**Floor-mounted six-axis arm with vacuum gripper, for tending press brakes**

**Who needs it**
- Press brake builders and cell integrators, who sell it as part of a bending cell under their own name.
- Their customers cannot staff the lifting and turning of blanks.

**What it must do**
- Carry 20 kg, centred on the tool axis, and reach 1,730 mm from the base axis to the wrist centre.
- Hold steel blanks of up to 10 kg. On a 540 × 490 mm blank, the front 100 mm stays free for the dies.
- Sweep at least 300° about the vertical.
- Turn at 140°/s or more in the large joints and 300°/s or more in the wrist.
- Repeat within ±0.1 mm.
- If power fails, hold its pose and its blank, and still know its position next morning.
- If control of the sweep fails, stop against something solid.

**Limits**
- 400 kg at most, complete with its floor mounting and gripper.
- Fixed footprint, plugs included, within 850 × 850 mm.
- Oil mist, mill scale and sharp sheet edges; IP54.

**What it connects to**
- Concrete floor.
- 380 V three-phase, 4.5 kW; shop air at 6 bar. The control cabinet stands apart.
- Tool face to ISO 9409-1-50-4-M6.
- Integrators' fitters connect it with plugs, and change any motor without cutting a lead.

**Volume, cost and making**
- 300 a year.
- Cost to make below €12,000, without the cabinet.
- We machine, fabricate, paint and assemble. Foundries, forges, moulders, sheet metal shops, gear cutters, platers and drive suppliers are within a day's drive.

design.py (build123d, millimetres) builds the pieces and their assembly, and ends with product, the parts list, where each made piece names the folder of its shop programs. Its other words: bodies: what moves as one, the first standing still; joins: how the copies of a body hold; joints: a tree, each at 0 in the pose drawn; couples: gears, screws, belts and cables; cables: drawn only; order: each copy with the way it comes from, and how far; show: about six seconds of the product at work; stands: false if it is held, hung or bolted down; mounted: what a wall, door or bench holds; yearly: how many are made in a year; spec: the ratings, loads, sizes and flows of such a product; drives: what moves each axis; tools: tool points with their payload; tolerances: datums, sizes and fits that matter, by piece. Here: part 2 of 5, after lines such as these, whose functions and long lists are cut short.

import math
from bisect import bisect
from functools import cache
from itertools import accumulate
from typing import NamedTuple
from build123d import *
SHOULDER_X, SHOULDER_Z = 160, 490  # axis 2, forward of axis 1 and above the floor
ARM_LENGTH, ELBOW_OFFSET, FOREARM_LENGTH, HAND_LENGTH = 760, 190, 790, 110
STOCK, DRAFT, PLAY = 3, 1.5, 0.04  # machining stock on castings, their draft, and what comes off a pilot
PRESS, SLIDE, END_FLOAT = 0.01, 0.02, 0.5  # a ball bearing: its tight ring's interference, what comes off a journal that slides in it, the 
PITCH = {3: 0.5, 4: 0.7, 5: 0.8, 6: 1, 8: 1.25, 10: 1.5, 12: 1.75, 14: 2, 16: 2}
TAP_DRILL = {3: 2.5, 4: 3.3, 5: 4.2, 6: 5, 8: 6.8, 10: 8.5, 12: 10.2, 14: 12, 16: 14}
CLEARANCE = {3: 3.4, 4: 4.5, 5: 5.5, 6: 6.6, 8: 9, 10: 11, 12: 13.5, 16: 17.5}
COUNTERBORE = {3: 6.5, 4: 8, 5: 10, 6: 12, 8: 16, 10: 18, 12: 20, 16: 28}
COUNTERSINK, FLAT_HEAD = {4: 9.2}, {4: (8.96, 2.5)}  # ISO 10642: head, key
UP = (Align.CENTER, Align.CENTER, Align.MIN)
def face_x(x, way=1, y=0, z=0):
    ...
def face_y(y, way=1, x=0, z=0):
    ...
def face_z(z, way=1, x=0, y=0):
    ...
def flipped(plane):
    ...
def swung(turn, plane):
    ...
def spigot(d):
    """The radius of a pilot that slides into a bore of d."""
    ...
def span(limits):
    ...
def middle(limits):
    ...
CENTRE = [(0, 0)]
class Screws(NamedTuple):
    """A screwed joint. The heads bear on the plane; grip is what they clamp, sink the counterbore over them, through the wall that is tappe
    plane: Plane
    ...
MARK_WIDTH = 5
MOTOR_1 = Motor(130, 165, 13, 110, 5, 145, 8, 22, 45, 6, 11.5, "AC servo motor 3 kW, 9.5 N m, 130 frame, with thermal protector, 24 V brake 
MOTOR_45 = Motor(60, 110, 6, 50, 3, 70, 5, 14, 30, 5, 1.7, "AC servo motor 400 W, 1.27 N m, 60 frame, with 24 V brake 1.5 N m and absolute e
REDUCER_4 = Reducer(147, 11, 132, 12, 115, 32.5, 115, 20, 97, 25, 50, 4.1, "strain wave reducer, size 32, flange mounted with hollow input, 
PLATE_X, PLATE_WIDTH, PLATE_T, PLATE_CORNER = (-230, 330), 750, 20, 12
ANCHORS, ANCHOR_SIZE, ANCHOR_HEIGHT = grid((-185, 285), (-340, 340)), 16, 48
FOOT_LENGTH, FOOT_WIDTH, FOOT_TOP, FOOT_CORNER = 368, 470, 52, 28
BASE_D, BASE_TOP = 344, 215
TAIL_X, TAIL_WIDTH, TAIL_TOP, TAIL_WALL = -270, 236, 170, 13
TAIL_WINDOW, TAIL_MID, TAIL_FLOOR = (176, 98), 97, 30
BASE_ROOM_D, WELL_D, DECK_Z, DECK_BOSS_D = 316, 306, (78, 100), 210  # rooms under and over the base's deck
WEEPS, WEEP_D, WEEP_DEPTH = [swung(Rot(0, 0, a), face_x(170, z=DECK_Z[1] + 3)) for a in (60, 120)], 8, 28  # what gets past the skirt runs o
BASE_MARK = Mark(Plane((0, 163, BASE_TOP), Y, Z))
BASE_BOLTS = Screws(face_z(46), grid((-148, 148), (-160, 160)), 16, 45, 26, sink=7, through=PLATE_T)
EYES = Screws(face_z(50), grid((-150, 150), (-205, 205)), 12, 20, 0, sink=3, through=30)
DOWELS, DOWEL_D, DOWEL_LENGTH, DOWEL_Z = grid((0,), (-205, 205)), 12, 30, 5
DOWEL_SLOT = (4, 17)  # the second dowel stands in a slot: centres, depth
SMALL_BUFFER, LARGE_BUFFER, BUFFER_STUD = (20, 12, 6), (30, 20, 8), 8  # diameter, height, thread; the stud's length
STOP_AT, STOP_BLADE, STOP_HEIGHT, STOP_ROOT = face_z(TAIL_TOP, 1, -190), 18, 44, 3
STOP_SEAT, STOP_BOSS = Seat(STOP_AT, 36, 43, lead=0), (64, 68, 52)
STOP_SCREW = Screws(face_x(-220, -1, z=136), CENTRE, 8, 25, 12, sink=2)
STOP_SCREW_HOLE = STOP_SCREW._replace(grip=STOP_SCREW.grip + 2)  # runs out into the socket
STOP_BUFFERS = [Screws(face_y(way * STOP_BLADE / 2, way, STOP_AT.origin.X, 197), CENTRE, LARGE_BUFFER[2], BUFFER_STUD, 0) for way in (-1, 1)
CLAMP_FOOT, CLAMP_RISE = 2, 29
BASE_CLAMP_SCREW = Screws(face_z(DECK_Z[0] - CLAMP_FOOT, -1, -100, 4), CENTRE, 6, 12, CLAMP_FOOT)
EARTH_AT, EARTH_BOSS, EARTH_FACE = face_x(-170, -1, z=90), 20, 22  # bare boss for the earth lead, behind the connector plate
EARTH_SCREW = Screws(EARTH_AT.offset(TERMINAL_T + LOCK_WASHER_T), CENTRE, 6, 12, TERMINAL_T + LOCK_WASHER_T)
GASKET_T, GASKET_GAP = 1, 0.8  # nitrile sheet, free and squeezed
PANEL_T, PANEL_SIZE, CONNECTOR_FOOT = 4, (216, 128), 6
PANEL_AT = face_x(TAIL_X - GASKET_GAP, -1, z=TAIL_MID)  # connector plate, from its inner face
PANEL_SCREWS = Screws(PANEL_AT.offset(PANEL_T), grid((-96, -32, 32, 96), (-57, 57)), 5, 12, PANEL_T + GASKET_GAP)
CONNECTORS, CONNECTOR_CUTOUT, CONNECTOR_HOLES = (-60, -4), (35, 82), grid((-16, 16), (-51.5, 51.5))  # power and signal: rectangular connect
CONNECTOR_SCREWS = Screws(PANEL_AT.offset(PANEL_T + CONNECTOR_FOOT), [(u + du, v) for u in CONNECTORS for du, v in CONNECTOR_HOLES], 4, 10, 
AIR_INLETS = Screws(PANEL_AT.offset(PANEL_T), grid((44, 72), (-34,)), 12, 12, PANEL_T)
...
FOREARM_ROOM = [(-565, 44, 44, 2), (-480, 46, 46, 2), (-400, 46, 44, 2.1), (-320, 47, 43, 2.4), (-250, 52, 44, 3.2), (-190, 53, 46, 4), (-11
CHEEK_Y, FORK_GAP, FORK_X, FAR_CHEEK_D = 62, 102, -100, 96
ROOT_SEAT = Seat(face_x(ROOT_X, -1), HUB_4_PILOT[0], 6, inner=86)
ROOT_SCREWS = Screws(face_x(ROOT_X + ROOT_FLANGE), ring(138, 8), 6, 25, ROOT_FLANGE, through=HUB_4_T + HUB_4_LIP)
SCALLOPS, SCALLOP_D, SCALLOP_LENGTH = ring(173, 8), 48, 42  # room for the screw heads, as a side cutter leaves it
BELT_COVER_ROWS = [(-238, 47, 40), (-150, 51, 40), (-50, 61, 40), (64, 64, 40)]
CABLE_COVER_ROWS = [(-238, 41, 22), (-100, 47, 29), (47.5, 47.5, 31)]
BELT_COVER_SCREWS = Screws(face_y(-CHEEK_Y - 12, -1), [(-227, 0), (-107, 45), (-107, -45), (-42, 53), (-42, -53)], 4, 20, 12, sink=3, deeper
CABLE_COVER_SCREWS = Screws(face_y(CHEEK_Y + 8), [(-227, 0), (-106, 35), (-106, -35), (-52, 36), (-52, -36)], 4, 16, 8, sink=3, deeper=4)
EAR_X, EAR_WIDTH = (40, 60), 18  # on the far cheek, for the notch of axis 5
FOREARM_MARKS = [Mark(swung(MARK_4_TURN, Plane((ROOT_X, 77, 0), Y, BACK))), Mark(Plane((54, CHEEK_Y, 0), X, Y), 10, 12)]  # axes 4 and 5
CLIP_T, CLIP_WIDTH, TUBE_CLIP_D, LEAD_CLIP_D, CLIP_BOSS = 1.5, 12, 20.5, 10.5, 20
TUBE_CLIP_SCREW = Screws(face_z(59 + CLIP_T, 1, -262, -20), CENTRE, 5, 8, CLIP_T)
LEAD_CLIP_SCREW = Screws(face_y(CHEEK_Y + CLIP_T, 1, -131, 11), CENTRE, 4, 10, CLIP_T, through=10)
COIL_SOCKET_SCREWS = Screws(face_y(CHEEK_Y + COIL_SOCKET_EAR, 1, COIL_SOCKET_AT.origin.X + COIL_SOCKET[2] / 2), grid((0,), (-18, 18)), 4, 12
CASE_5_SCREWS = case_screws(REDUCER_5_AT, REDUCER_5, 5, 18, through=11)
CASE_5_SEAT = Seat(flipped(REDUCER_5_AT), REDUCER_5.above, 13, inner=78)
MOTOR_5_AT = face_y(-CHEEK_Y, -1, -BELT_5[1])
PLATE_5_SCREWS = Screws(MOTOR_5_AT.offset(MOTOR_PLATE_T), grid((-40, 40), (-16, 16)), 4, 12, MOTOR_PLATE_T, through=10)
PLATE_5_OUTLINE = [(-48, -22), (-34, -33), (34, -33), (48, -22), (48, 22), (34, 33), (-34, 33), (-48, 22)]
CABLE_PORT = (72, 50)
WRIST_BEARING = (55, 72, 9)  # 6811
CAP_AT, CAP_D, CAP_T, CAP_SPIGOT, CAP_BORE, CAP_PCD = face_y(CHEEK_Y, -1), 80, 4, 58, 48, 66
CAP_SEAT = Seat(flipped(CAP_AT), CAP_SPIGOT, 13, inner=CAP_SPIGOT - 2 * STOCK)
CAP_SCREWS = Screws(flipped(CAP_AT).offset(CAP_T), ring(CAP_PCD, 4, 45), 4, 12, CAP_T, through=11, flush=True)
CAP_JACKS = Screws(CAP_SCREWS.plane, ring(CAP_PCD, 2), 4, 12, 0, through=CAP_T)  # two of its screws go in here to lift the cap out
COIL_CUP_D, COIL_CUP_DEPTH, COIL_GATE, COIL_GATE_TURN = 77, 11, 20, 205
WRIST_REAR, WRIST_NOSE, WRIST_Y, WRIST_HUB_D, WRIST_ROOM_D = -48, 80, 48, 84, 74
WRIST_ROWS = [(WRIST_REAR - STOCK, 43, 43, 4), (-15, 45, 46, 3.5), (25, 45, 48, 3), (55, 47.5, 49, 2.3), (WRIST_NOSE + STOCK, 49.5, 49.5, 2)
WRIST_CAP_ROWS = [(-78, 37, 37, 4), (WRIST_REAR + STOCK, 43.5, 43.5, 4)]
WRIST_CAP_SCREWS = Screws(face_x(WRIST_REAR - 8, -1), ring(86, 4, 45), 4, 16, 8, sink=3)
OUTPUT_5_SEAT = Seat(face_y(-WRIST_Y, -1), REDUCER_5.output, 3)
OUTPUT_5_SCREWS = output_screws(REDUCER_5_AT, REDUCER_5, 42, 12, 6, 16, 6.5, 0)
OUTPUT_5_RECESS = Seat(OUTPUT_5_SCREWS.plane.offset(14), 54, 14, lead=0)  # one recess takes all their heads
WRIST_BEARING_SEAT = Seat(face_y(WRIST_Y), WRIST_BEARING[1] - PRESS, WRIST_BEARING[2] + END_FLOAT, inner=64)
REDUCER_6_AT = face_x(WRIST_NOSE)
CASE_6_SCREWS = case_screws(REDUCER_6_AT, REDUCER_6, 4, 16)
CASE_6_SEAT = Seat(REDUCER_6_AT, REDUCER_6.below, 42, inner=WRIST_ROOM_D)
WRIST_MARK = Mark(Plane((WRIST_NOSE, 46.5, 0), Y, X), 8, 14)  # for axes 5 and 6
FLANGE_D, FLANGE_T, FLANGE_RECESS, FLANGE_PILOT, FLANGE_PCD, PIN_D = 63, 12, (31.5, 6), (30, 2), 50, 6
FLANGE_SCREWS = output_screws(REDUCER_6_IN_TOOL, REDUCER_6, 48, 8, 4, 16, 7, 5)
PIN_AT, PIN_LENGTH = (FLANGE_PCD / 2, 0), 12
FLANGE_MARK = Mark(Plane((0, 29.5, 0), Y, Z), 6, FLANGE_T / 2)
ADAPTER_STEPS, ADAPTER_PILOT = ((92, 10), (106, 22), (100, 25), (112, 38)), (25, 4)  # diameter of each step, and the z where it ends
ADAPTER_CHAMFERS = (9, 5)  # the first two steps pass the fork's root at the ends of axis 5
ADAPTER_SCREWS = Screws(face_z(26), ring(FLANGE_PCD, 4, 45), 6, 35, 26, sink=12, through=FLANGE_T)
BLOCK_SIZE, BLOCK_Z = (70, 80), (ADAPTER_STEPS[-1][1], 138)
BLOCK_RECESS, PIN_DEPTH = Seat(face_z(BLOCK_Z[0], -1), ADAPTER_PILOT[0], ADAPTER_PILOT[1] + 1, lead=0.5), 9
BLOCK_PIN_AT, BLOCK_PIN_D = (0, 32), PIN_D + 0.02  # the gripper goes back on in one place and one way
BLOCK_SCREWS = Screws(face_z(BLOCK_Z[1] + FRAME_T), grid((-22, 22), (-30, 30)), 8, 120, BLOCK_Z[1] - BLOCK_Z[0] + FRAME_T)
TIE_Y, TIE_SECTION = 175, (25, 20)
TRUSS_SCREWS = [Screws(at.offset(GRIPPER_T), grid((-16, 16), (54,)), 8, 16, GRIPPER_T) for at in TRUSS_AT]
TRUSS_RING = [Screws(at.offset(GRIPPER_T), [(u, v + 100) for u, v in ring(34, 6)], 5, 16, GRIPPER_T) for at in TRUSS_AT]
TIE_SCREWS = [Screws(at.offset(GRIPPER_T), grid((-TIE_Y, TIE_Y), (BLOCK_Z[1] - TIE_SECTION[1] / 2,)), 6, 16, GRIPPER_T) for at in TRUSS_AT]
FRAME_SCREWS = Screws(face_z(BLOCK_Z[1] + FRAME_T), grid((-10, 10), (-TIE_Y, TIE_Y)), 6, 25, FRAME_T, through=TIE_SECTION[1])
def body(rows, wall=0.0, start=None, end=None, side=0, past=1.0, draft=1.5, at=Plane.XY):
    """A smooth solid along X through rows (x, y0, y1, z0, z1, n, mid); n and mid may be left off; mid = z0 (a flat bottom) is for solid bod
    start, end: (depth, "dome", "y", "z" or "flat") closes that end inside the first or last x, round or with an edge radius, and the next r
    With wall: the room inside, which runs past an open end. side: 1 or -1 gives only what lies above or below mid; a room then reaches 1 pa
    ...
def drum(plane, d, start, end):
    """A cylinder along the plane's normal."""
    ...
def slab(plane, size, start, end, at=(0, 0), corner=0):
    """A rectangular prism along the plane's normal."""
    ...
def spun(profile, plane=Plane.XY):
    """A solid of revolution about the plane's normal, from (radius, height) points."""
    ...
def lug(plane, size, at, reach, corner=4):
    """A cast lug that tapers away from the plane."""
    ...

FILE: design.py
def teardrop(a, b):
    """The outline round two circles (u, v, diameter)."""
    pa, pb, ra, rb = Vector(a[:2]), Vector(b[:2]), a[2] / 2, b[2] / 2
    along = (pb - pa).normalized()
    turn = math.degrees(math.acos((ra - rb) / (pb - pa).length))
    left, right = along.rotate(Axis.Z, turn), along.rotate(Axis.Z, -turn)
    return Face(Wire([Edge.make_three_point_arc(pa + left * ra, pa - along * ra, pa + right * ra), Edge.make_line(pa + right * ra, pb + right * rb),
                      Edge.make_three_point_arc(pb + right * rb, pb + along * rb, pb + left * rb), Edge.make_line(pb + left * rb, pa + left * ra)]))


def cut(*tools):
    for tool in tools:
        add(tool, mode=Mode.SUBTRACT, clean=False)


def pattern(plane, points, profile):
    tool = spun(profile)
    return [[tool.moved(plane.location * Pos(*p)) for p in points]]


def drilled(plane, points, d, depth, blind=False):
    tip = 0.3 * d * blind
    return pattern(plane, points, [(0, 1), (d / 2, 1), (d / 2, -depth), (0, -depth - tip)])


def clearance(*joints):
    """The holes that the screws pass through, with their counterbores or countersinks."""
    tools = []
    for s in joints:
        hole, bore = CLEARANCE[s.size] / 2, COUNTERBORE[s.size] / 2
        head = [(0, s.sink), (bore, s.sink), (bore, 0), (hole, 0)] if s.sink else [(0, 0.5), (hole, 0.5)]
        if s.flush:
            cone = COUNTERSINK[s.size] / 2
            head = [(0, 0.2), (cone + 0.2, 0.2), (hole, hole - cone)]
        tools += pattern(s.plane, s.points, [*head, (hole, -s.grip - 0.5), (0, -s.grip - 0.5)])
    return tools


def tapped(*joints):
    """The threads that the screws go into, at their major diameter; a stud or plug has its spot face."""
    tools = []
    for s in joints:
        major, core, face = s.size / 2, TAP_DRILL[s.size] / 2, spot_face(s) / 2
        head = [(0, s.sink), (face, s.sink), (face, 0), (major, 0)] if s.sink and not s.grip else [(0, 0.5), (major, 0.5)]
        end = [(major, -s.through - 0.5), (0, -s.through - 0.5)] if s.through else [(major, -s.thread), (core, -s.thread), (core, -s.drilled), (0, -s.drilled - 0.6 * core)]
        tools += pattern(s.plane.offset(-s.grip), s.points, head + end)
    return tools


def spot_face(s):
    return {6: 22, 12: 32}.get(s.size, 0)


def threads(*joints):
    """The tapped holes of a bought unit."""
    point = lambda s, p, z: [round(v, 3) for v in s.plane.from_local_coords((*p, z))]
    return [{"male": False, "d": s.size, "pitch": PITCH[s.size], "from": point(s, p, -s.grip), "to": point(s, p, -s.grip - s.thread)} for s in joints for p in s.points]


def bored(*seats):
    tools = []
    for s in seats:
        r, top = s.d / 2, s.above + 0.5
        mouth = [(0, top), (r + s.lead, top), (r + s.lead, 0), (r, -s.lead)] if s.lead else [(0, top), (r, top)]
        tools.append(spun([*mouth, (r, -s.depth), (0, -s.depth)], s.plane))
    return tools


def marked(*marks):
    tools = []
    for m in marks:
        with BuildPart() as notch:
            with BuildSketch(m.plane.offset(1)), Locations((m.length / 2, 0)):
                SlotCenterToCenter(m.length, MARK_WIDTH)
            extrude(amount=-m.depth - 1)
        tools.append(notch.part)
    return tools


def cored(seat, out=2 * STOCK):
    """What the core leaves of a seat."""
    return drum(seat.plane, seat.d - 2 * STOCK, STOCK - seat.depth, out)


def skim(plane, size, at=(0, 0)):
    """The stock over a machined face, round or rectangular."""
    return slab(plane, size, 0, 2.5 * STOCK, at) if isinstance(size, tuple) else drum(plane, size, 0, 2.5 * STOCK)


def edges_at(part, axis, value):
    return part.edges().filter_by(lambda e: all(abs(tuple(e @ t)[axis] - value) < 0.01 for t in (0, 0.3, 0.5, 1)))


def keyway(shaft, key):
    """How far a hub's keyway to DIN 6885 reaches from the axis."""
    return shaft / 2 + {4: 1.8, 5: 2.3, 6: 2.8, 8: 3.3}[key]


def keyed_bore(shaft, key, start, end):
    reach = keyway(shaft, key)
    return [drum(Plane.XY, shaft, start, end), slab(Plane.XY, (reach, key), start, end, (reach / 2, 0))]


def gear_outline(teeth):
    """Involute teeth of 20 degrees; one tooth lies on +x."""
    pitch = MODULE * teeth / 2
    base, root, tip = pitch * math.cos(math.radians(20)), pitch - 1.25 * MODULE, pitch + MODULE
    involute = lambda r: math.tan(a := math.acos(min(base / r, 1))) - a
    half = lambda r: (math.pi * MODULE / 2 - BACKLASH) / (2 * pitch) + involute(pitch) - involute(r)
    at = lambda r, a: Vector(r * math.cos(a), r * math.sin(a))
    radii = [root + (tip - root) * k / 6 for k in range(7)]
    edges = []
    for k in range(teeth):
        a, step = 2 * math.pi * k / teeth, 2 * math.pi / teeth
        edges += [Edge.make_spline([at(r, a - half(r)) for r in radii]), Edge.make_three_point_arc(at(tip, a - half(tip)), at(tip, a), at(tip, a + half(tip))),
                  Edge.make_spline([at(r, a + half(r)) for r in radii[::-1]]), Edge.make_three_point_arc(at(root, a + half(root)), at(root, a + step / 2), at(root, a + step - half(root)))]
    return Face(Wire(edges))


# ================================================================ castings: the skin with its stock, the cored room, then the machining
@cache
def base_skin():
    floor = Plane.XY.offset(PLATE_T - STOCK)
    tail_length = 2 * STOCK - TAIL_X
    with BuildPart() as skin:
        with BuildSketch(floor):
            RectangleRounded(FOOT_LENGTH, FOOT_WIDTH, FOOT_CORNER)
        extrude(amount=FOOT_TOP - floor.origin.Z, taper=DRAFT)
        fillet(edges_at(skin.part, 2, FOOT_TOP), 4)
        with BuildSketch(floor):
            Circle(BASE_D / 2)
        extrude(amount=BASE_TOP + STOCK - floor.origin.Z, taper=DRAFT)
        fillet(edges_at(skin.part, 2, FOOT_TOP).sort_by(SortBy.LENGTH)[-1], 6)
        tail = lug(floor, (tail_length, TAIL_WIDTH), (-tail_length / 2, 0), [TAIL_TOP - floor.origin.Z], 14)
        add(tail.fillet(6, edges_at(tail, 2, TAIL_TOP)))
    return skin.part


@cache
def base_room():
    tail = (TAIL_X + 18, 0)
    with BuildPart() as room:
        add(slab(Plane.XY, (span(tail), TAIL_WIDTH - 2 * TAIL_WALL - 4), TAIL_FLOOR, TAIL_TOP - TAIL_WALL, (middle(tail), 0), 12))
        cut(drum(Plane.XY, BASE_D - 12, DECK_Z[0], BASE_TOP))
        cut(drum(EARTH_AT, EARTH_BOSS, -10, STOCK))
        cut(slab(STOP_AT, STOP_BOSS[:2], -STOP_BOSS[2], 0, corner=12))
        add(drum(Plane.XY, BASE_ROOM_D, 0, DECK_Z[0]))
        add(slab(face_x(TAIL_X, -1, z=TAIL_MID), TAIL_WINDOW, -24, 20, corner=8))
        boss = CARRIER_1_SEAT.plane.origin.Z
        add(spun([(0, 0), (TUBE_1_SEAT.inner / 2, 0), (TUBE_1_SEAT.inner / 2, boss), (DECK_BOSS_D / 2, boss), (DECK_BOSS_D / 2 + 6, DECK_Z[1]), (WELL_D / 2 - 6, DECK_Z[1]),
                  (WELL_D / 2, DECK_Z[1] + 6), (WELL_D / 2, BASE_TOP + 20), (0, BASE_TOP + 20)]))
    return room.part


def make_base():
    with BuildPart() as base:
        add(base_skin())
        cut(base_room())
        cut(skim(face_z(PLATE_T, -1), (600, 500)), skim(face_z(BASE_TOP), BASE_D + 20), skim(face_x(TAIL_X, -1, z=TAIL_MID), (260, 200)), skim(EARTH_AT, EARTH_FACE))
        cut(*bored(CARRIER_1_SEAT, TUBE_1_FACE, STOP_SEAT))
        cut(*bored(TUBE_1_SEAT))
        cut(*clearance(BASE_BOLTS, CARRIER_1_SCREWS, STOP_SCREW_HOLE), *marked(BASE_MARK))
        cut(*tapped(EYES, TUBE_1_SCREWS, PANEL_SCREWS, EARTH_SCREW, BASE_CLAMP_SCREW, DRAIN_1))
        cut(*drilled(face_z(FOOT_TOP), DOWELS[:1], DOWEL_D, FOOT_TOP), *drilled(DRAIN_1_MOUTH, [DRAIN_1_AT], DRAIN_1_D, DRAIN_1_DEPTH, blind=True))
        cut(*[tool for at in WEEPS for tool in drilled(at, CENTRE, WEEP_D, WEEP_DEPTH, blind=True)])
        with BuildSketch(face_z(PLATE_T)), Locations(DOWELS[1]):
            SlotCenterToCenter(DOWEL_SLOT[0], DOWEL_D, rotation=90)
        extrude(amount=DOWEL_SLOT[1], mode=Mode.SUBTRACT, clean=False)
    return base.part


def deck_plan(inset):
    """The turret's deck from above; its ends lean back from the parting."""
    half, lean = DECK_WIDTH / 2 - inset, DECK_WIDTH / 2 * math.tan(math.radians(2 * DRAFT))
    rear, front = DECK_X[0] + inset, DECK_X[1] - inset
    with BuildSketch() as plan:
        Polygon((rear, 0), (rear + lean, -half), (front - lean, -half), (front, 0), (front - lean, half), (rear + lean, half), align=None)
        fillet(plan.vertices().filter_by(lambda v: abs(v.Y) > 1), DECK_CORNER - inset)
    return plan.sketch


def tower_outline(inset):
    """The shoulder barrel on its curved neck, from the side."""
    r = BARREL_D / 2 - inset
    knee, toe = NECK_KNEE_Z, (NECK_TOE[0] - 0.4 * inset, NECK_TOE[1] + inset)
    rear = NECK_REAR_X + inset
    nape = (rear, SHOULDER_Z - math.sqrt(r * r - (SHOULDER_X - rear) ** 2))
    with BuildSketch(Plane.XZ) as side:
        with BuildLine():
            ThreePointArc((SHOULDER_X + r, SHOULDER_Z), (SHOULDER_X, SHOULDER_Z + r), nape)
            Polyline(nape, (rear, toe[1]), toe)
            front = Line((SHOULDER_X + r, SHOULDER_Z), (SHOULDER_X + r, knee))
            TangentArc(front @ 1, toe, tangent=front % 1)
        make_face()
    return side.sketch.face()


@cache
def turret_skin():
    near, far, skirt = BARREL_Y[0] + 2 * STOCK, BARREL_Y[1] - STOCK, SKIRT_D / 2
    with BuildPart() as tower:
        add(mirror(extrude(tower_outline(0), amount=far, taper=DRAFT, mode=Mode.PRIVATE), Plane.XZ, mode=Mode.PRIVATE))
        extrude(tower_outline(0), amount=-near, taper=DRAFT)
        fillet(edges_at(tower.part, 1, far), BARREL_EDGE)
        add(spun([(0, 0), (BARREL_D / 2 - 1.5, 0), (BARREL_D / 2 - 2.2, STOCK - BARREL_Y[0]), (0, STOCK - BARREL_Y[0])], face_y(0, -1, SHOULDER_X, SHOULDER_Z)))
        add(spun([(0, -10), (COVER_2[2] / 2 + 4, -10), (COVER_2[2] / 2 + 2, STOCK), (0, STOCK)], COVER_2_AT))
    with BuildPart() as skin:
        extrude(Plane.XY.offset(SKIRT_Z) * deck_plan(0), amount=DECK_TOP - SKIRT_Z)
        fillet(edges_at(skin.part, 2, DECK_TOP), 7)
        add(spun([(0, TURRET_UNDERSIDE - STOCK), (SPIGOT_D / 2, TURRET_UNDERSIDE - STOCK), (SPIGOT_D / 2, SKIRT_Z), (skirt, SKIRT_Z), (skirt, SKIRT_Z + 18),
                  (skirt - 3, SKIRT_Z + 24), (skirt - 10, SKIRT_Z + 28), (DECK_WIDTH / 2 - 20, SKIRT_TOP + 8), (0, SKIRT_TOP + 8)]))
        add(tower.part)
        add(lug(face_y(-75, -1), DUCT_SIZE, (DUCT_X, DUCT_Z), [STOCK - DUCT_MOUTH - 75], 10))
        add(lug(Plane.XZ, (span(LUG_1_X), span(LUG_1_Z)), (middle(LUG_1_X), middle(LUG_1_Z)), [LUG_1_WIDTH / 2, -LUG_1_WIDTH / 2], 6))
        add(lug(Plane.XZ, (LUG_1_X[1] - skirt + 12, LUG_1_Z[1] - SKIRT_Z - 2), ((LUG_1_X[1] + skirt) / 2 - 8, (LUG_1_Z[1] + SKIRT_Z) / 2), [LUG_1_WEB / 2, -LUG_1_WEB / 2], 6))  # its web to the skirt
        add(lug(Plane.XZ, (span(LUG_2_X) + 4, span(LUG_2_Z) + 4), (middle(LUG_2_X), middle(LUG_2_Z)), [-LUG_2_Y], 8))
        add(lug(Plane.XZ, (span(POST_X), span(POST_Z)), (middle(POST_X), middle(POST_Z)), [-POST_Y]))
        add(lug(Plane.XZ, MARK_PAD, (SHOULDER_X, MARK_PAD_Z), [-MARK_PAD_Y]))
    return skin.part


@cache
def turret_room():
    axis_2 = face_y(0, 1, SHOULDER_X, SHOULDER_Z)
    with BuildPart() as room:
        extrude(Pos(0, BARREL_Y[0] + 16, 0) * tower_outline(NECK_WALL), amount=span(BARREL_Y) - 28, dir=(0, 1, 0))
        cut(drum(axis_2, BARREL_D - 14, -50, 100))
        extrude(Plane.XY.offset(DECK_FLOOR) * deck_plan(DECK_WALL), amount=DECK_TOP - DECK_WALL - DECK_FLOOR)
        add(slab(face_y(-70, -1, DUCT_X, DUCT_Z), DUCT_ROOM, 0, 135, corner=20))
        cut(slab(Plane.XY, (MOTOR_1_PAD, MOTOR_1_PAD), SKIRT_Z, MOTOR_1_AT.origin.Z + STOCK, (MOTOR_1_X, 0), 22))
        add(slab(face_x(DUCT_X, 1, GROMMET_Y - 20, DUCT_Z), (NOTCH + 40, NOTCH), 0, 70))  # notch for the harness
        add(slab(face_z(DECK_TOP), (span(DECK_OPENING_X), DECK_OPENING_WIDTH), -15, 20, (middle(DECK_OPENING_X), 0), 10))
        add([drum(REDUCER_1_AT, CASE_1_SEAT.inner, TURRET_UNDERSIDE - CHAMBER_TOP, 20), cored(GEAR_BEARING_SEAT), cored(TUBE_SEAL_SEAT), drum(Plane.XY, TUBE_SEAL_SEAT.inner, CHAMBER_TOP, 240),
             drum(PINION_AT, MOTOR_1_SEAT.inner, -PINION_ROOM, 60)])
        add([cored(FLANGE_2_SEAT, 20), cored(CASE_2_SEAT), drum(axis_2, CASE_2_SEAT.inner, 0, 60), drum(MOTOR_2_FACE.plane, MOTOR_2_WELL, 0, 50)])
        add(slab(MOTOR_2_FACE.plane.offset(11), (76, 60), -10, 10, (0, BARREL_D / 2 - 26), 12))  # way for motor 2's cables
    return room.part


def make_turret():
    with BuildPart() as turret:
        add(turret_skin())
        cut(turret_room())
        cut(skim(REDUCER_1_AT, SPIGOT_D + 10), skim(FLANGE_2_SEAT.plane, BARREL_D + 6), skim(COVER_2_AT, BARREL_D), skim(face_y(DUCT_MOUTH, -1, DUCT_X, DUCT_Z), (130, 100)),
            skim(flipped(MOTOR_1_AT), (MOTOR_1_PAD + 2, MOTOR_1_PAD + 2)))
        cut(*bored(CASE_1_SEAT, GEAR_BEARING_SEAT, TUBE_SEAL_SEAT, MOTOR_1_RECESS, MOTOR_1_SEAT, FLANGE_2_SEAT, CASE_2_SEAT, MOTOR_2_FACE, MOTOR_2_RECESS, MOTOR_2_SEAT))
        cut(*tapped(CASE_1_SCREWS, MOTOR_1_SCREWS, COVER_1_SCREWS, GREASE_1, DUCT_SCREWS, CASE_2_SCREWS, MOTOR_2_SCREWS, COVER_2_SCREWS, BUFFER_2))
        cut(*tapped(CABLE_CLAMP_SCREWS, OUTLET_2, REAR_BUFFER_2), *marked(*TURRET_MARKS))
    return turret.part


ALONG_ARM = Plane((0, 0, 0), x_dir=(0, 0, 1), z_dir=(-1, 0, 0))
ARM_SECTIONS = [(s, y0, y1, -half, half, n, 0) for s, y0, y1, half, n in ARM_ROWS]


@cache
def arm_skin():
    with BuildPart() as skin:
        add(body(ARM_SECTIONS, start=(ARM_ROWS[0][3], "y"), end=(ARM_ROWS[-1][3], "y"), at=ALONG_ARM))
        add([drum(face_y(0, 1, 0, z), hub[0], hub[1] - 26, hub[1] + STOCK) for z, hub in ((0, HUB_2), (ARM_LENGTH, HUB_3))])
        add([lug(Plane.YZ, (24, 18), (y + 12, z), [17, -17]) for z, y in ARM_PADS])
        add(lug(Plane.YZ, (20, 26), ARM_LUG[1::-1], [ARM_LUG[2]]))
        add(lug(Plane.YZ, STOP_PAD, STOP_PAD_AT, [STOP_PAD_X]))
        add(lug(Plane.YZ, (span(FINGER_Y), span(FINGER_Z)), (middle(FINGER_Y), middle(FINGER_Z)), [FINGER_WIDTH / 2, -FINGER_WIDTH / 2]))
    return skin.part


def arm_windows(start=None, end=-215):
    shapes = ((teardrop((0, 0, HUB_2[2]), (0, *WINDOW_2[:2])), WINDOW_2[2]), (teardrop((0, ARM_LENGTH, HUB_3[2]), (0, *WINDOW_3[:2])), WINDOW_3[2]))
    return [Solid.extrude(face_y(start or y, -1) * outline, (0, end - (start or y), 0)) for outline, y in shapes]


@cache
def arm_room():
    with BuildPart() as room:
        add(body([(55, -130, -49, -84, 84, 5, 0), *ARM_SECTIONS[3:10], (712, -153, -86, -66, 66, 5, 0)], ARM_WALL, past=0, at=ALONG_ARM))
        cut(*[drum(face_y(0, 1, 0, z), hub[2] + 22, hub[3], 0) for z, hub in ((0, HUB_2), (ARM_LENGTH, HUB_3))])
        add([*arm_windows(), drum(Plane.XZ, HUB_2[2], -HUB_2[3], -WINDOW_2[2]), drum(face_y(0, -1, 0, ARM_LENGTH), HUB_3[2], -HUB_3[3], -WINDOW_3[2])])
        cut(*[spun([(0, -35), (18, -35), (12, 0), (0, 0)], s.plane) for s in CLAMP_SCREWS])
        for s, top, rim in zip(CLAMP_SCREWS, FEED_RIB_TOPS, (HUB_2[2] / 2 + 2, ARM_LENGTH - HUB_3[2] / 2 - 2)):
            run = sorted((rim, s.plane.origin.Z))
            cut(slab(face_y(top, -1, 0, middle(run)), (FEED_RIB_WIDTH, span(run)), -35, 0, corner=4))
    return room.part


def hub_reliefs():
    return [drum(s.plane, s.inner, -HUB_RELIEF, 2 * STOCK) for s in (HUB_2_SEAT, HUB_3_SEAT)]


def make_lower_arm():
    with BuildPart() as arm:
        add(arm_skin())
        cut(arm_room(), *hub_reliefs())
        cut(skim(HUB_2_SEAT.plane, HUB_2[0] + 4), skim(HUB_3_SEAT.plane, HUB_3[0] + 4), *[drum(s.plane, 28, -CLAMP_FOOT, 1) for s in CLAMP_SCREWS])
        cut(*bored(HUB_2_SEAT, HUB_3_SEAT))
        cut(*clearance(CARRIER_2_SCREWS, CARRIER_3_SCREWS), *tapped(GREASE_2, GREASE_3, *CLAMP_SCREWS, REAR_BUFFER_3), *marked(*ARM_MARKS))
    return arm.part


ALONG_HEAD = face_y(0, 1, 0, ELBOW_OFFSET)
ALONG_NECK = Plane((0, 0, 0), x_dir=(0, 0, 1), z_dir=(0, 1, 0))

HEAD_SECTIONS = [(x, -half, half, y0, y1, n, 0) for x, half, y0, y1, n in HEAD_ROWS]
NECK_SECTIONS = [(*row, 0) for row in NECK_ROWS]


@cache
def elbow_skin():
    r, (near, far), slope = ELBOW_D / 2, (ELBOW_Y[0] - STOCK, ELBOW_Y[1] + STOCK), math.tan(math.radians(DRAFT))
    with BuildPart() as skin:
        add(body(HEAD_SECTIONS, at=ALONG_HEAD))
        add(body(NECK_SECTIONS, at=ALONG_NECK))
        add(spun([(0, near), (r + slope * near - 4, near), (r + slope * near, near + 7), (r, 0), (r - slope * far, far), (0, far)], face_y(0)))
        add(spun([(0, -70), (ENTRY_BOSS / 2 + 1, -70), (ENTRY_BOSS / 2 - 1, STOCK), (0, STOCK)], ENTRY_AT))
        add(lug(face_y(-20, -1), (span(LUG_3_X) + 4, span(LUG_3_Z) + 4), (middle(LUG_3_X), middle(LUG_3_Z)), [-LUG_3_Y - 20], 6))
        add(lug(swung(Rot(0, -REAR_STOP_3, 0), Plane.XZ), (REAR_LUG_T, span(REAR_LUG_REACH)), (-FINGER_WIDTH / 2 - SMALL_BUFFER[1] - REAR_LUG_T / 2, -middle(REAR_LUG_REACH)), [-REAR_LUG_Y]))
        add(lug(Plane.XZ, (span(VALVE_PAD_X), 30), (middle(VALVE_PAD_X), VALVE_PAD_Z + STOCK - 15), [VALVE_PAD_WIDTH / 2, -VALVE_PAD_WIDTH / 2]))
    return skin.part


@cache
def elbow_room():
    inside = [(ELBOW_REAR + BULKHEAD_T, *HEAD_SECTIONS[0][1:]), *HEAD_SECTIONS[1:3], (NOSE_WALL_X, *HEAD_SECTIONS[3][1:])]
    bulkhead = face_x(ELBOW_REAR, -1, z=ELBOW_OFFSET)
    with BuildPart() as room:
        with BuildSketch(face_y(NECK_ROWS[0][3] + 12, -1)) as neck:
            Polygon(*NECK_ROOM, align=None)
            fillet(neck.vertices(), 10)
        extrude(amount=NECK_ROWS[0][3] - NECK_ROWS[0][4] + 22)
        fillet(room.faces().sort_by(Axis.Y)[-1].edges(), NECK_ROOM_EDGE)
        cut(drum(face_y(0), ELBOW_D - 12, -100, MOTOR_3_FACE.plane.origin.Y + 4))
        add(body(inside, ELBOW_WALL, past=0, at=ALONG_HEAD))
        cut(drum(ENTRY_AT, ENTRY_BOSS + 12, -ENTRY_WALL, 20), drum(bulkhead, GUARD_BOSS[0], -GUARD_BOSS[1] - STOCK, 0))
        add(slab(ENTRY_AT, (ENTRY_BORE + 2, ENTRY_BORE), -55, -ENTRY_WALL, (0, ENTRY_BORE / 2 - 2), 3))
        add([cored(FLANGE_3_SEAT, 20), cored(CASE_3_SEAT), drum(face_y(0), CASE_3_SEAT.inner, -40, 10), drum(MOTOR_3_FACE.plane, MOTOR_3_WELL, 0, 85)])
        add([cored(FLANGE_4_SEAT, 20), cored(CASE_4_SEAT), drum(bulkhead, SHAFT_BEARING_SEAT.inner, -GUARD_BOSS[1] - 2 * STOCK, 20), drum(ENTRY_AT, ENTRY_BORE, -55, 20),
             slab(MOTOR_4_AT, MOTOR_WINDOW, -20, 20, corner=5), *[slab(at, CABLE_WINDOW, -20, 20, corner=8) for at in (POWER_WINDOW, SIGNAL_WINDOW)]])
    return room.part


def make_elbow_housing():
    with BuildPart() as elbow:
        add(elbow_skin())
        cut(elbow_room())
        cut(skim(FLANGE_3_SEAT.plane, ELBOW_D), skim(COVER_3_AT, ELBOW_D + 2), skim(FLANGE_4_SEAT.plane, 180), skim(face_x(ELBOW_REAR, -1, z=ELBOW_OFFSET), (250, 156)),
            skim(GUARD_SEAT.plane, GUARD_BOSS[0] + 2), skim(face_z(VALVE_PAD_Z), (span(VALVE_PAD_X) + 4, 50), (middle(VALVE_PAD_X), 0)))
        cut(*bored(FLANGE_3_SEAT, CASE_3_SEAT, MOTOR_3_FACE, MOTOR_3_RECESS, MOTOR_3_SEAT, FLANGE_4_SEAT, CASE_4_SEAT, SHAFT_BEARING_SEAT, GUARD_SEAT._replace(depth=2), ENTRY_FACE))
        cut(*tapped(CASE_3_SCREWS, MOTOR_3_SCREWS, COVER_3_SCREWS, CASE_4_SCREWS, PLATE_4_SCREWS, REAR_COVER_SCREWS, ENTRY_SCREWS, BRACKET_SCREWS, BUFFER_3, OUTLET_3),
            *drilled(face_z(VALVE_PAD_Z), [(VALVE_LEAD_X, 0)], VALVE_LEAD_D, 27), *marked(*ELBOW_MARKS))
    return elbow.part


def sections(rows):
    return [(x, -wide, wide, -high, high, n, 0) for x, wide, high, n in rows]


@cache
def forearm_skin():
    with BuildPart() as skin:
        add(body(sections(FOREARM_ROWS), end=(FOREARM_ROWS[-1][2], "y")))
        add(drum(face_x(ROOT_X), HUB_4_D, -STOCK, ROOT_FLANGE))
        cut(*[slab(face_y(way * (CHEEK_Y + STOCK), way), (400, 160), 0, 30, (-100, 0)) for way in (-1, 1)])
        with BuildSketch(face_y(FORK_GAP / 2 - 2)), Locations((-20, 0)):  # the far cheek is the slimmer one
            Rectangle(200, 160)
            add(teardrop((20, 0, FAR_CHEEK_D), (-140, 0, 128)), mode=Mode.SUBTRACT)
        extrude(amount=30, mode=Mode.SUBTRACT)
        cut(slab(Plane.XY, (240, FORK_GAP), -80, 80, (FORK_X + 120, 0), 12))
        add(lug(Plane.XY, (span(EAR_X), CHEEK_Y + STOCK - FORK_GAP / 2), (middle(EAR_X), (CHEEK_Y + STOCK + FORK_GAP / 2) / 2), [EAR_WIDTH / 2, -EAR_WIDTH / 2], 2))
        add(spun([(0, -16), (CLIP_BOSS / 2 + 3, -16), (CLIP_BOSS / 2, 0), (0, 0)], TUBE_CLIP_SCREW.plane.offset(-CLIP_T)))
    return skin.part


@cache
def forearm_room():
    with BuildPart() as room:
        add(body(sections(FOREARM_ROOM), draft=0))
        add([slab(MOTOR_5_AT, MOTOR_WINDOW, -30, 20, corner=5), slab(face_y(CHEEK_Y, 1, -BELT_5[1] - 12), CABLE_PORT, -30, 20, corner=12)])
    return room.part


def forearm_eyes():
    return [drum(s.plane, s.inner, -s.depth, 2 * STOCK) for s in (CASE_5_SEAT, CAP_SEAT)]


def make_forearm():
    with BuildPart() as forearm:
        add(forearm_skin())
        cut(forearm_room(), *forearm_eyes())
        cut(skim(ROOT_SEAT.plane, HUB_4_D + 4), *[skim(face_y(way * CHEEK_Y, way), (400, 150), (-100, 0)) for way in (-1, 1)])
        cut(*bored(ROOT_SEAT, CASE_5_SEAT, CAP_SEAT))
        cut(*pattern(ROOT_SCREWS.plane, SCALLOPS, [(0, 0), (SCALLOP_D / 2, 0), (SCALLOP_D / 2, SCALLOP_LENGTH), (0, SCALLOP_LENGTH)]))
        cut(*clearance(ROOT_SCREWS), *tapped(CASE_5_SCREWS, PLATE_5_SCREWS, CAP_SCREWS, BELT_COVER_SCREWS, CABLE_COVER_SCREWS, TUBE_CLIP_SCREW, LEAD_CLIP_SCREW, COIL_SOCKET_SCREWS), *marked(*FOREARM_MARKS))
    return forearm.part


@cache
def wrist_skin():
    with BuildPart() as skin:
        add(body(sections(WRIST_ROWS)))
        add(drum(face_y(0), WRIST_HUB_D, -WRIST_Y - STOCK, WRIST_Y + STOCK))
    return skin.part


@cache
def wrist_room():
    with BuildPart() as room:
        add([drum(face_x(0), WRIST_ROOM_D, WRIST_REAR - 20, WRIST_NOSE + 20), drum(face_y(0), WRIST_BEARING_SEAT.inner, 0, WRIST_Y + 20)])
    return room.part


def make_wrist_housing():
    with BuildPart() as wrist:
        add(wrist_skin())
        cut(wrist_room())
        cut(skim(REDUCER_6_AT, 110), skim(face_x(WRIST_REAR, -1), 120), skim(OUTPUT_5_SEAT.plane, WRIST_HUB_D + 2), skim(WRIST_BEARING_SEAT.plane, WRIST_HUB_D + 2))
        cut(*bored(CASE_6_SEAT, OUTPUT_5_SEAT, OUTPUT_5_RECESS, WRIST_BEARING_SEAT))
        cut(*clearance(OUTPUT_5_SCREWS), *tapped(CASE_6_SCREWS, WRIST_CAP_SCREWS), *marked(WRIST_MARK))
    return wrist.part


def notches(screws, spine, half, start, lean):
    """A U-shaped prism at each screw, open away from the cover's middle line, which runs along the spine."""
    tools = []
    for u, v in screws.points:
        outward = math.degrees(math.atan2(v, u - min(max(u, spine[0]), spine[1])))
        with BuildPart() as notch:
            for height, r in ((start, half), (start + 90, half + 90 * math.tan(math.radians(lean)))):
                with BuildSketch(Plane.XY.offset(height)), Locations((15, 0)):
                    SlotCenterToCenter(30, 2 * r)
            loft(ruled=True)
        tools.append(notch.part.moved(screws.plane.location * Pos(u, v) * Rot(0, 0, outward)))
    return tools


def cover_casting(outside, inside, screws, spine):
    """A cover's skin, notched for its screws, and its hollow, less the wall round each notch."""
    half = COUNTERBORE[screws.size] / 2 + 1.5
    with BuildPart() as skin:
        add(outside)
        cut(notches(screws, spine, half, screws.sink - 1, DRAFT))
    with BuildPart() as room:
        add(inside)
        cut(notches(screws, spine, half + COVER_WALL - 1, -screws.grip - 10, DRAFT))
    return skin.part, room.part


def side_cover(rows, screws, fullness):
    rim = screws.plane.offset(-screws.grip - STOCK)
    shape = [(x, -half, half, -deep, deep, fullness, 0) for x, half, deep in rows]
    ends = dict(start=(rows[0][1], "z"), end=(rows[-1][1], "z"), side=1, draft=2 * DRAFT, at=rim)
    return cover_casting(body(shape, **ends), body(shape, COVER_WALL, **ends), screws, (rows[0][0] + rows[0][1], 0))


def end_cover(shape, edge, screws, spine, at=Plane.XY):
    ends = dict(start=(edge, "flat"), at=at)
    return cover_casting(body(shape, **ends), body(shape, COVER_WALL, **ends), screws, spine)


@cache
def belt_cover_casting():
    return side_cover(BELT_COVER_ROWS, BELT_COVER_SCREWS, 5)


@cache
def cable_cover_casting():
    return side_cover(CABLE_COVER_ROWS, CABLE_COVER_SCREWS, 7)


@cache
def rear_cover_casting():
    _, y0, y1, z0, z1, n, mid = HEAD_SECTIONS[0]
    shape = [(REAR_COVER_X, y0 + 2, y1 - 2, z0 + 2, z1 - 2, n, mid), (ELBOW_REAR + STOCK, y0, y1, z0, z1, n, mid)]
    return end_cover(shape, REAR_COVER_EDGE, REAR_COVER_SCREWS, (0, 50), ALONG_HEAD)


@cache
def wrist_cap_casting():
    return end_cover(sections(WRIST_CAP_ROWS), 10, WRIST_CAP_SCREWS, (0, 0))


def finished_cover(casting, screws):
    skin, room = casting
    with BuildPart() as cover:
        add(skin)
        cut(room)
        cut(skim(flipped(screws.plane.offset(-screws.grip)), (600, 200)))
        cut(*clearance(screws))
    return cover.part


def make_belt_cover():
    return finished_cover(belt_cover_casting(), BELT_COVER_SCREWS)


def make_cable_cover():
    return finished_cover(cable_cover_casting(), CABLE_COVER_SCREWS)


def make_elbow_cover():
    return finished_cover(rear_cover_casting(), REAR_COVER_SCREWS)


def make_wrist_cap():
    return finished_cover(wrist_cap_casting(), WRIST_CAP_SCREWS)


# ================================================================ turned pieces, each about its own z
def revolved(profile):
    with BuildSketch(Plane.XZ) as half:
        Polygon(*profile, align=None)
    return half.sketch


TUBE_1_PROFILE = [(TUBE_1_BORE / 2 + 2, -TUBE_1_FLANGE[1]), (TUBE_1_FLANGE[0] / 2, -TUBE_1_FLANGE[1]), (TUBE_1_FLANGE[0] / 2, 0), (spigot(TUBE_SEAL[0]), 0),
                  (spigot(TUBE_SEAL[0]), TUBE_1_LENGTH - 3), (spigot(TUBE_SEAL[0]) - 1, TUBE_1_LENGTH), (TUBE_1_BORE / 2 + 1.5, TUBE_1_LENGTH),
                  (TUBE_1_BORE / 2, TUBE_1_LENGTH - 1.5), (TUBE_1_BORE / 2, 2 - TUBE_1_FLANGE[1])]


def make_cable_tube():
    with BuildPart() as tube:
        revolve(revolved(TUBE_1_PROFILE), Axis.Z)
        root, width, place = TUBE_1_GROOVE
        with BuildSketch(Plane.XZ), Locations((root / 2, place)):
            Rectangle(TUBE_1_RING[1], width, align=(Align.MIN, Align.CENTER))
        revolve(axis=Axis.Z, mode=Mode.SUBTRACT)
        cut(*clearance(TUBE_1_SCREWS.seen_from(TUBE_1_AT)))
    return tube.part


JOURNAL_Z = GEAR_BEARING_Z - GEAR_AT.origin.Z
GEAR_TIP, PINION_TIP = MODULE * (GEAR_TEETH + 2) / 2, MODULE * (PINION_TEETH + 2) / 2


def gear_profile(grind=0):
    journal, pilot, top = (GEAR_BEARING[0] + PRESS) / 2 + grind, GEAR_PILOT[0] / 2 - grind, JOURNAL_Z + GEAR_BEARING[2] - 1
    return [(pilot + 0.6, 0), (GEAR_TIP, 0), (GEAR_TIP, GEAR_WIDTH), (38, GEAR_WIDTH), (38, JOURNAL_Z), (journal, JOURNAL_Z), (journal, top - 0.6), (journal - 0.6, top),
            (GEAR_BORE / 2, top), (GEAR_BORE / 2, GEAR_PILOT[1]), (pilot, GEAR_PILOT[1]), (pilot, 0.6)]


def make_centre_gear():
    with BuildPart() as gear:
        extrude(gear_outline(GEAR_TEETH), amount=GEAR_WIDTH, dir=(0, 0, 1))
        add(drum(Plane.XY, GEAR_TIP, 0, JOURNAL_Z + GEAR_BEARING[2]))
        revolve(revolved([(r + 1 if r == GEAR_TIP else r, z) for r, z in gear_profile()]), Axis.Z, mode=Mode.INTERSECT)
        cut(*clearance(GEAR_SCREWS.seen_from(GEAR_AT)))
    return gear.part


def pinion_profile(grind=0):
    bore = MOTOR_1.shaft / 2 - grind
    return [(bore, 0), (PINION_TIP, 0), (PINION_TIP, PINION_WIDTH), (PINION_HUB / 2, PINION_WIDTH), (PINION_HUB / 2, PINION_LENGTH), (bore + 0.8, PINION_LENGTH), (bore, PINION_LENGTH - 0.8)]


PINION_SCREW = Screws(face_x(PINION_HUB / 2, 1, z=PINION_SCREW_Z), CENTRE, 5, 6, 0, through=PINION_HUB / 2 - MOTOR_1.shaft / 2 - 2)


def make_pinion():
    with BuildPart() as pinion:
        extrude(gear_outline(PINION_TEETH), amount=PINION_WIDTH, dir=(0, 0, 1))
        add(drum(Plane.XY, PINION_HUB + 1, 0, PINION_LENGTH))
        revolve(revolved([(r + 1 if r == PINION_TIP else r, z) for r, z in pinion_profile()]), Axis.Z, mode=Mode.INTERSECT)
        cut(keyed_bore(MOTOR_1.shaft, MOTOR_1.key, -1, PINION_LENGTH + 1)[1])
        cut(*tapped(PINION_SCREW))
    return pinion.part


SHAFT_4_SHOULDER = SHAFT_4_AT.origin.X - ELBOW_REAR - SHAFT_BEARING[2]
SHAFT_4_JOURNAL = (SHAFT_4_SHOULDER, SHAFT_4_SHOULDER + SHAFT_BEARING[2] - 0.2)


def shaft_profile(grind=0):
    """The flange's lip centres on the reducer's input end."""
    bore, rim, seat, end = SHAFT_4_BORE / 2, SHAFT_4_FLANGE[0] / 2, INPUT_4_D / 2, spigot(SHAFT_4_END)
    journal, (low, high) = (SHAFT_BEARING[0] + PRESS) / 2 + grind, SHAFT_4_JOURNAL
    return [(bore, 1), (bore + 1, 0), (seat, 0), (seat, 0.5 - SHAFT_4_LIP), (seat + 0.5, -SHAFT_4_LIP), (rim, -SHAFT_4_LIP), (rim, SHAFT_4_FLANGE[1]), (SHAFT_4_BODY / 2, SHAFT_4_FLANGE[1]),
            (SHAFT_4_BODY / 2, low), (journal, low), (journal, high - 1), (end, high), (end, SHAFT_4_LENGTH - 0.8), (end - 0.8, SHAFT_4_LENGTH), (bore + 1, SHAFT_4_LENGTH), (bore, SHAFT_4_LENGTH - 1)]


def make_drive_shaft():
    with BuildPart() as shaft:
        revolve(revolved(shaft_profile()), Axis.Z)
        cut(*clearance(SHAFT_4_SCREWS.seen_from(SHAFT_4_AT)))
    return shaft.part


HUB_4_PROFILE = [(REDUCER_4.output / 2 + 0.8, -HUB_4_LIP), (HUB_4_D / 2 - 1, -HUB_4_LIP), (HUB_4_D / 2, 1 - HUB_4_LIP), (HUB_4_D / 2, HUB_4_T), (spigot(HUB_4_PILOT[0]), HUB_4_T),
                 (spigot(HUB_4_PILOT[0]), HUB_4_T + HUB_4_PILOT[1] - 0.8), (spigot(HUB_4_PILOT[0]) - 0.8, HUB_4_T + HUB_4_PILOT[1]), (HUB_4_BOSS[0] / 2, HUB_4_T + HUB_4_PILOT[1]),
                 (HUB_4_BOSS[0] / 2, HUB_4_BOSS[1]), (TUBE_4_SEAT / 2 + 0.8, HUB_4_BOSS[1]), (TUBE_4_SEAT / 2, HUB_4_BOSS[1] - 0.8), (TUBE_4_SEAT / 2, 0), (REDUCER_4.output / 2, 0),
                 (REDUCER_4.output / 2, 0.8 - HUB_4_LIP)]


def make_forearm_hub():
    with BuildPart() as hub:
        revolve(revolved(HUB_4_PROFILE), Axis.Z)
        cut(*clearance(HUB_4_SCREWS.seen_from(HUB_4_AT)), *tapped(ROOT_SCREWS.seen_from(HUB_4_AT)))
    return hub.part


TUBE_4_BORE = TUBE_4[0] - 2 * TUBE_4[1]
TUBE_4_SHOULDER, TUBE_4_TIGHT = TUBE_4_LENGTH - HUB_4_BOSS[1], (TUBE_4_SEAT + TUBE_PRESS) / 2
TUBE_4_PROFILE = [(TUBE_4_BORE / 2, 0.6), (TUBE_4_BORE / 2 + 0.6, 0), (TUBE_4[0] / 2, 0), (TUBE_4[0] / 2, TUBE_4_SHOULDER), (TUBE_4_TIGHT, TUBE_4_SHOULDER), (TUBE_4_TIGHT, TUBE_4_LENGTH - 1.5),
                  (TUBE_4_TIGHT - 0.3, TUBE_4_LENGTH), (TUBE_4_BORE / 2 + 0.6, TUBE_4_LENGTH), (TUBE_4_BORE / 2, TUBE_4_LENGTH - 0.6)]


def make_guide_tube():
    with BuildPart() as tube:
        revolve(revolved(TUBE_4_PROFILE), Axis.Z)
    return tube.part


GUARD_TIGHT, GUARD_SHOULDER = (GUARD_SEAT.d + TUBE_PRESS) / 2, GUARD_SEAT.plane.origin.X - GUARD_AT.origin.X
GUARD_PROFILE = [(GUARD_TUBE[1] / 2, 0), (GUARD_TIGHT - 0.5, 0), (GUARD_TIGHT, 1.5), (GUARD_TIGHT, GUARD_SHOULDER), (GUARD_TUBE[0] / 2, GUARD_SHOULDER), (GUARD_TUBE[0] / 2, GUARD_LENGTH - 1),
                 (GUARD_TUBE[0] / 2 - 1, GUARD_LENGTH), (GUARD_TUBE[1] / 2, GUARD_LENGTH)]


def make_shaft_guard():
    with BuildPart() as guard:
        revolve(revolved(GUARD_PROFILE), Axis.Z)
    return guard.part


CAP_SHOULDER = CHEEK_Y - WRIST_Y
CAP_JOURNAL = (CAP_SHOULDER, CAP_SHOULDER + WRIST_BEARING[2])


def cap_profile(grind=0):
    bore, pilot, journal, (low, high) = CAP_BORE / 2, spigot(CAP_SPIGOT), (WRIST_BEARING[0] - SLIDE) / 2 + grind, CAP_JOURNAL
    cup, rim = COIL_CUP_D / 2, -CAP_T - COIL_CUP_DEPTH
    return [(CAP_D / 2, rim), (CAP_D / 2, 0), (pilot, 0), (pilot, low - 0.4), (pilot - 0.4, low), (journal, low), (journal, high - 0.8), (journal - 0.8, high), (bore + 1, high), (bore, high - 1),
            (bore, 3 - CAP_T), (bore + 1, 1 - CAP_T), (bore + 3, -CAP_T), (cup, -CAP_T), (cup, rim + 0.4), (cup + 0.4, rim)]


COIL_GATE_AT = swung(Rot(0, 0, COIL_GATE_TURN), face_z(-CAP_T, -1))


def make_bearing_cap():
    with BuildPart() as cap:
        revolve(revolved(cap_profile()), Axis.Z)
        cut(slab(COIL_GATE_AT, (COIL_GATE, COIL_GATE), 0, COIL_CUP_DEPTH + 1, (CAP_D / 2, 0)))
        cut(*clearance(CAP_SCREWS.seen_from(CAP_AT)), *tapped(CAP_JACKS.seen_from(CAP_AT)))
    return cap.part


FLANGE_PROFILE = [(0, -FLANGE_T - FLANGE_PILOT[1]), (spigot(FLANGE_PILOT[0]) - 0.5, -FLANGE_T - FLANGE_PILOT[1]), (spigot(FLANGE_PILOT[0]), 0.5 - FLANGE_T - FLANGE_PILOT[1]),
                  (spigot(FLANGE_PILOT[0]), -FLANGE_T), (FLANGE_D / 2, -FLANGE_T), (FLANGE_D / 2, -0.5), (FLANGE_D / 2 - 0.5, 0), (FLANGE_RECESS[0] / 2 + 0.5, 0),
                  (FLANGE_RECESS[0] / 2, -0.5), (FLANGE_RECESS[0] / 2, -FLANGE_RECESS[1]), (0, -FLANGE_RECESS[1])]


def make_tool_flange():
    """It has no bore: with its O-ring it shuts the grease in reducer 6."""
    with BuildPart() as flange:
        revolve(revolved(FLANGE_PROFILE), Axis.Z)
        cut(*clearance(FLANGE_SCREWS), *tapped(ADAPTER_SCREWS), *drilled(Plane.XY, [PIN_AT], PIN_D, FLANGE_T + 1), *marked(FLANGE_MARK))
    return flange.part


def adapter_profile():
    nose, tail, top = spigot(FLANGE_RECESS[0]), spigot(ADAPTER_PILOT[0]), ADAPTER_STEPS[-1][1]
    (d1, z1), (d2, z2), (d3, z3), (d4, z4) = ADAPTER_STEPS
    c1, c2 = ADAPTER_CHAMFERS
    return [(8, -5), (nose - 0.6, -5), (nose, -4.4), (nose, 0), (d1 / 2 - c1, 0), (d1 / 2, c1), (d1 / 2, z1), (d2 / 2 - c2, z1), (d2 / 2, z1 + c2), (d2 / 2, z2), (d3 / 2, z2), (d3 / 2, z3),
            (d4 / 2, z3), (d4 / 2, z4 - 1.5), (d4 / 2 - 1.5, z4), (tail, top), (tail, top + ADAPTER_PILOT[1] - 0.6), (tail - 0.6, top + ADAPTER_PILOT[1]), (8, top + ADAPTER_PILOT[1])]


def make_tool_adapter():
    with BuildPart() as adapter:
        revolve(revolved(adapter_profile()), Axis.Z)
        cut(*clearance(ADAPTER_SCREWS), *tapped(BLOCK_SCREWS), *drilled(face_z(0, -1), [PIN_AT], PIN_D, PIN_DEPTH, blind=True), *drilled(face_z(BLOCK_Z[0]), [BLOCK_PIN_AT], PIN_D, PIN_DEPTH, blind=True))
    return adapter.part


STOP_SHANK = spigot(STOP_SEAT.d)
STOP_PROFILE = [(0, -STOP_SEAT.depth), (STOP_SHANK - 1, -STOP_SEAT.depth), (STOP_SHANK, 1 - STOP_SEAT.depth), (STOP_SHANK, STOP_HEIGHT - 1), (STOP_SHANK - 1, STOP_HEIGHT), (0, STOP_HEIGHT)]
STOP_THREADS = [STOP_SCREW.seen_from(STOP_AT), STOP_BUFFERS[0]._replace(through=STOP_BLADE).seen_from(STOP_AT)]


def make_stop_block():
    with BuildPart() as block:
        revolve(revolved(STOP_PROFILE), Axis.Z)
        with BuildSketch(Plane.YZ), Locations(*[(way * (STOP_BLADE + STOP_SEAT.d) / 2, STOP_ROOT + STOP_HEIGHT / 2) for way in (-1, 1)]):
            RectangleRounded(STOP_SEAT.d, STOP_HEIGHT, STOP_ROOT)
        extrude(amount=STOP_SEAT.d, both=True, mode=Mode.SUBTRACT)
        cut(*tapped(*STOP_THREADS))
    return block.part


# ================================================================ pieces sawn from bar
BLOCK_PIN_HOLE = (BLOCK_RECESS.plane, [(BLOCK_PIN_AT[0], -BLOCK_PIN_AT[1])], BLOCK_PIN_D, PIN_DEPTH)

def make_gripper_block():
    with BuildPart() as block:
        with Locations((0, 0, BLOCK_Z[0])):
            Box(*BLOCK_SIZE, span(BLOCK_Z), align=UP)
        cut(*clearance(BLOCK_SCREWS), *tapped(*TRUSS_SCREWS, *TRUSS_RING), *bored(BLOCK_RECESS), *drilled(*BLOCK_PIN_HOLE, blind=True))
    return block.part


TIE_AT = face_z(BLOCK_Z[1], 1, 0, TIE_Y)
TIE_THREADS = [s._replace(points=[p for p in s.points if s.plane.from_local_coords(p).Y > 0]).seen_from(TIE_AT) for s in (FRAME_SCREWS, *TIE_SCREWS)]


def make_tie():
    with BuildPart() as tie:
        Box(BLOCK_SIZE[0], *TIE_SECTION, align=(Align.CENTER, Align.CENTER, Align.MAX))
        cut(*tapped(*TIE_THREADS))
    return tie.part


# ================================================================ flat pieces: the blank that the laser cuts, then what is drilled
def holes(points, d):
    with BuildSketch() as round_holes, Locations(*points):
        Circle(d / 2)
    return round_holes.sketch


def passing(screws):
    return holes(screws.points, CLEARANCE[screws.size])


def flat_piece(blank, thickness, *machined):
    with BuildPart() as piece:
        extrude(blank, amount=thickness, dir=(0, 0, 1))
        if machined:
            cut(*machined)
    return piece.part


def floor_plate_blank():
    with BuildSketch() as blank:
        with Locations((middle(PLATE_X), 0)):
            RectangleRounded(span(PLATE_X), PLATE_WIDTH, PLATE_CORNER)
        add(holes(ANCHORS, ANCHOR_SIZE + 4), mode=Mode.SUBTRACT)
    return blank.sketch


def make_floor_plate():
    return flat_piece(floor_plate_blank(), PLATE_T, *tapped(BASE_BOLTS), *drilled(face_z(PLATE_T), DOWELS, DOWEL_D, PLATE_T + 1))


def connector_plate_blank():
    with BuildSketch() as blank:
        RectangleRounded(*PANEL_SIZE, 6)
        with Locations(*[(u, 0) for u in CONNECTORS]):
            RectangleRounded(*CONNECTOR_CUTOUT, 4, mode=Mode.SUBTRACT)
        add([passing(PANEL_SCREWS), passing(AIR_INLETS), holes([(BATTERY_AT[0], BATTERY_AT[1] + BATTERY_LEAD_V)], BATTERY_LEAD_D)], mode=Mode.SUBTRACT)
    return blank.sketch


PANEL_THREADS = [s.seen_from(PANEL_AT) for s in (CONNECTOR_SCREWS, BATTERY_SCREWS, STANDOFFS)]


def make_connector_plate():
    return flat_piece(connector_plate_blank(), PANEL_T, *tapped(*PANEL_THREADS))


def connector_gasket_blank():
    with BuildSketch() as blank:
        RectangleRounded(*PANEL_SIZE, 6)
        RectangleRounded(*TAIL_WINDOW, 8, mode=Mode.SUBTRACT)
        add(passing(PANEL_SCREWS), mode=Mode.SUBTRACT)
    return blank.sketch


def make_connector_gasket():
    return flat_piece(connector_gasket_blank(), GASKET_T)


def box_cover_blank():
    with BuildSketch() as blank:
        RectangleRounded(*DUCT_COVER_SIZE, 7)
        add(passing(DUCT_SCREWS), mode=Mode.SUBTRACT)
    return blank.sketch


def make_box_cover():
    return flat_piece(box_cover_blank(), DUCT_COVER_T)


def box_gasket_blank():
    with BuildSketch() as blank:
        add(box_cover_blank())
        RectangleRounded(*DUCT_ROOM, 20, mode=Mode.SUBTRACT)
    return blank.sketch


def make_box_gasket():
    return flat_piece(box_gasket_blank(), GASKET_T)


def motor_plate_blank(outline, screws, bore):
    """The slots let the motor slide to tension its belt."""
    with BuildSketch() as blank:
        Polygon(*outline, align=None)
        fillet(blank.vertices(), 4)
        Circle(bore / 2, mode=Mode.SUBTRACT)
        with Locations(*screws.points):
            SlotCenterToCenter(SLOT, CLEARANCE[screws.size], mode=Mode.SUBTRACT)
    return blank.sketch


MOTOR_PLATE_THREADS = MOTOR_4_SCREWS.seen_from(MOTOR_4_AT)
MOTOR_PLATE_BORE = MOTOR_45.pilot + 0.3


def make_roll_motor_plate():
    return flat_piece(motor_plate_blank(PLATE_4_OUTLINE, PLATE_4_SCREWS, MOTOR_PLATE_BORE), MOTOR_PLATE_T, *tapped(MOTOR_PLATE_THREADS))


def make_bend_motor_plate():
    return flat_piece(motor_plate_blank(PLATE_5_OUTLINE, PLATE_5_SCREWS, MOTOR_PLATE_BORE), MOTOR_PLATE_T, *tapped(MOTOR_PLATE_THREADS))


def valve_bracket_blank():
    with BuildSketch() as blank:
        with Locations((middle(BRACKET_X), 0)):
            RectangleRounded(span(BRACKET_X), BRACKET_WIDTH, 10)
        add([passing(BRACKET_SCREWS), holes([(VALVE_LEAD_X, 0)], VALVE_LEAD_D + 2)], mode=Mode.SUBTRACT)
    return blank.sketch


VALVE_THREADS = VALVE_SCREWS.seen_from(face_z(VALVE_PAD_Z))


def make_valve_bracket():
    return flat_piece(valve_bracket_blank(), BRACKET_T, *tapped(VALVE_THREADS))
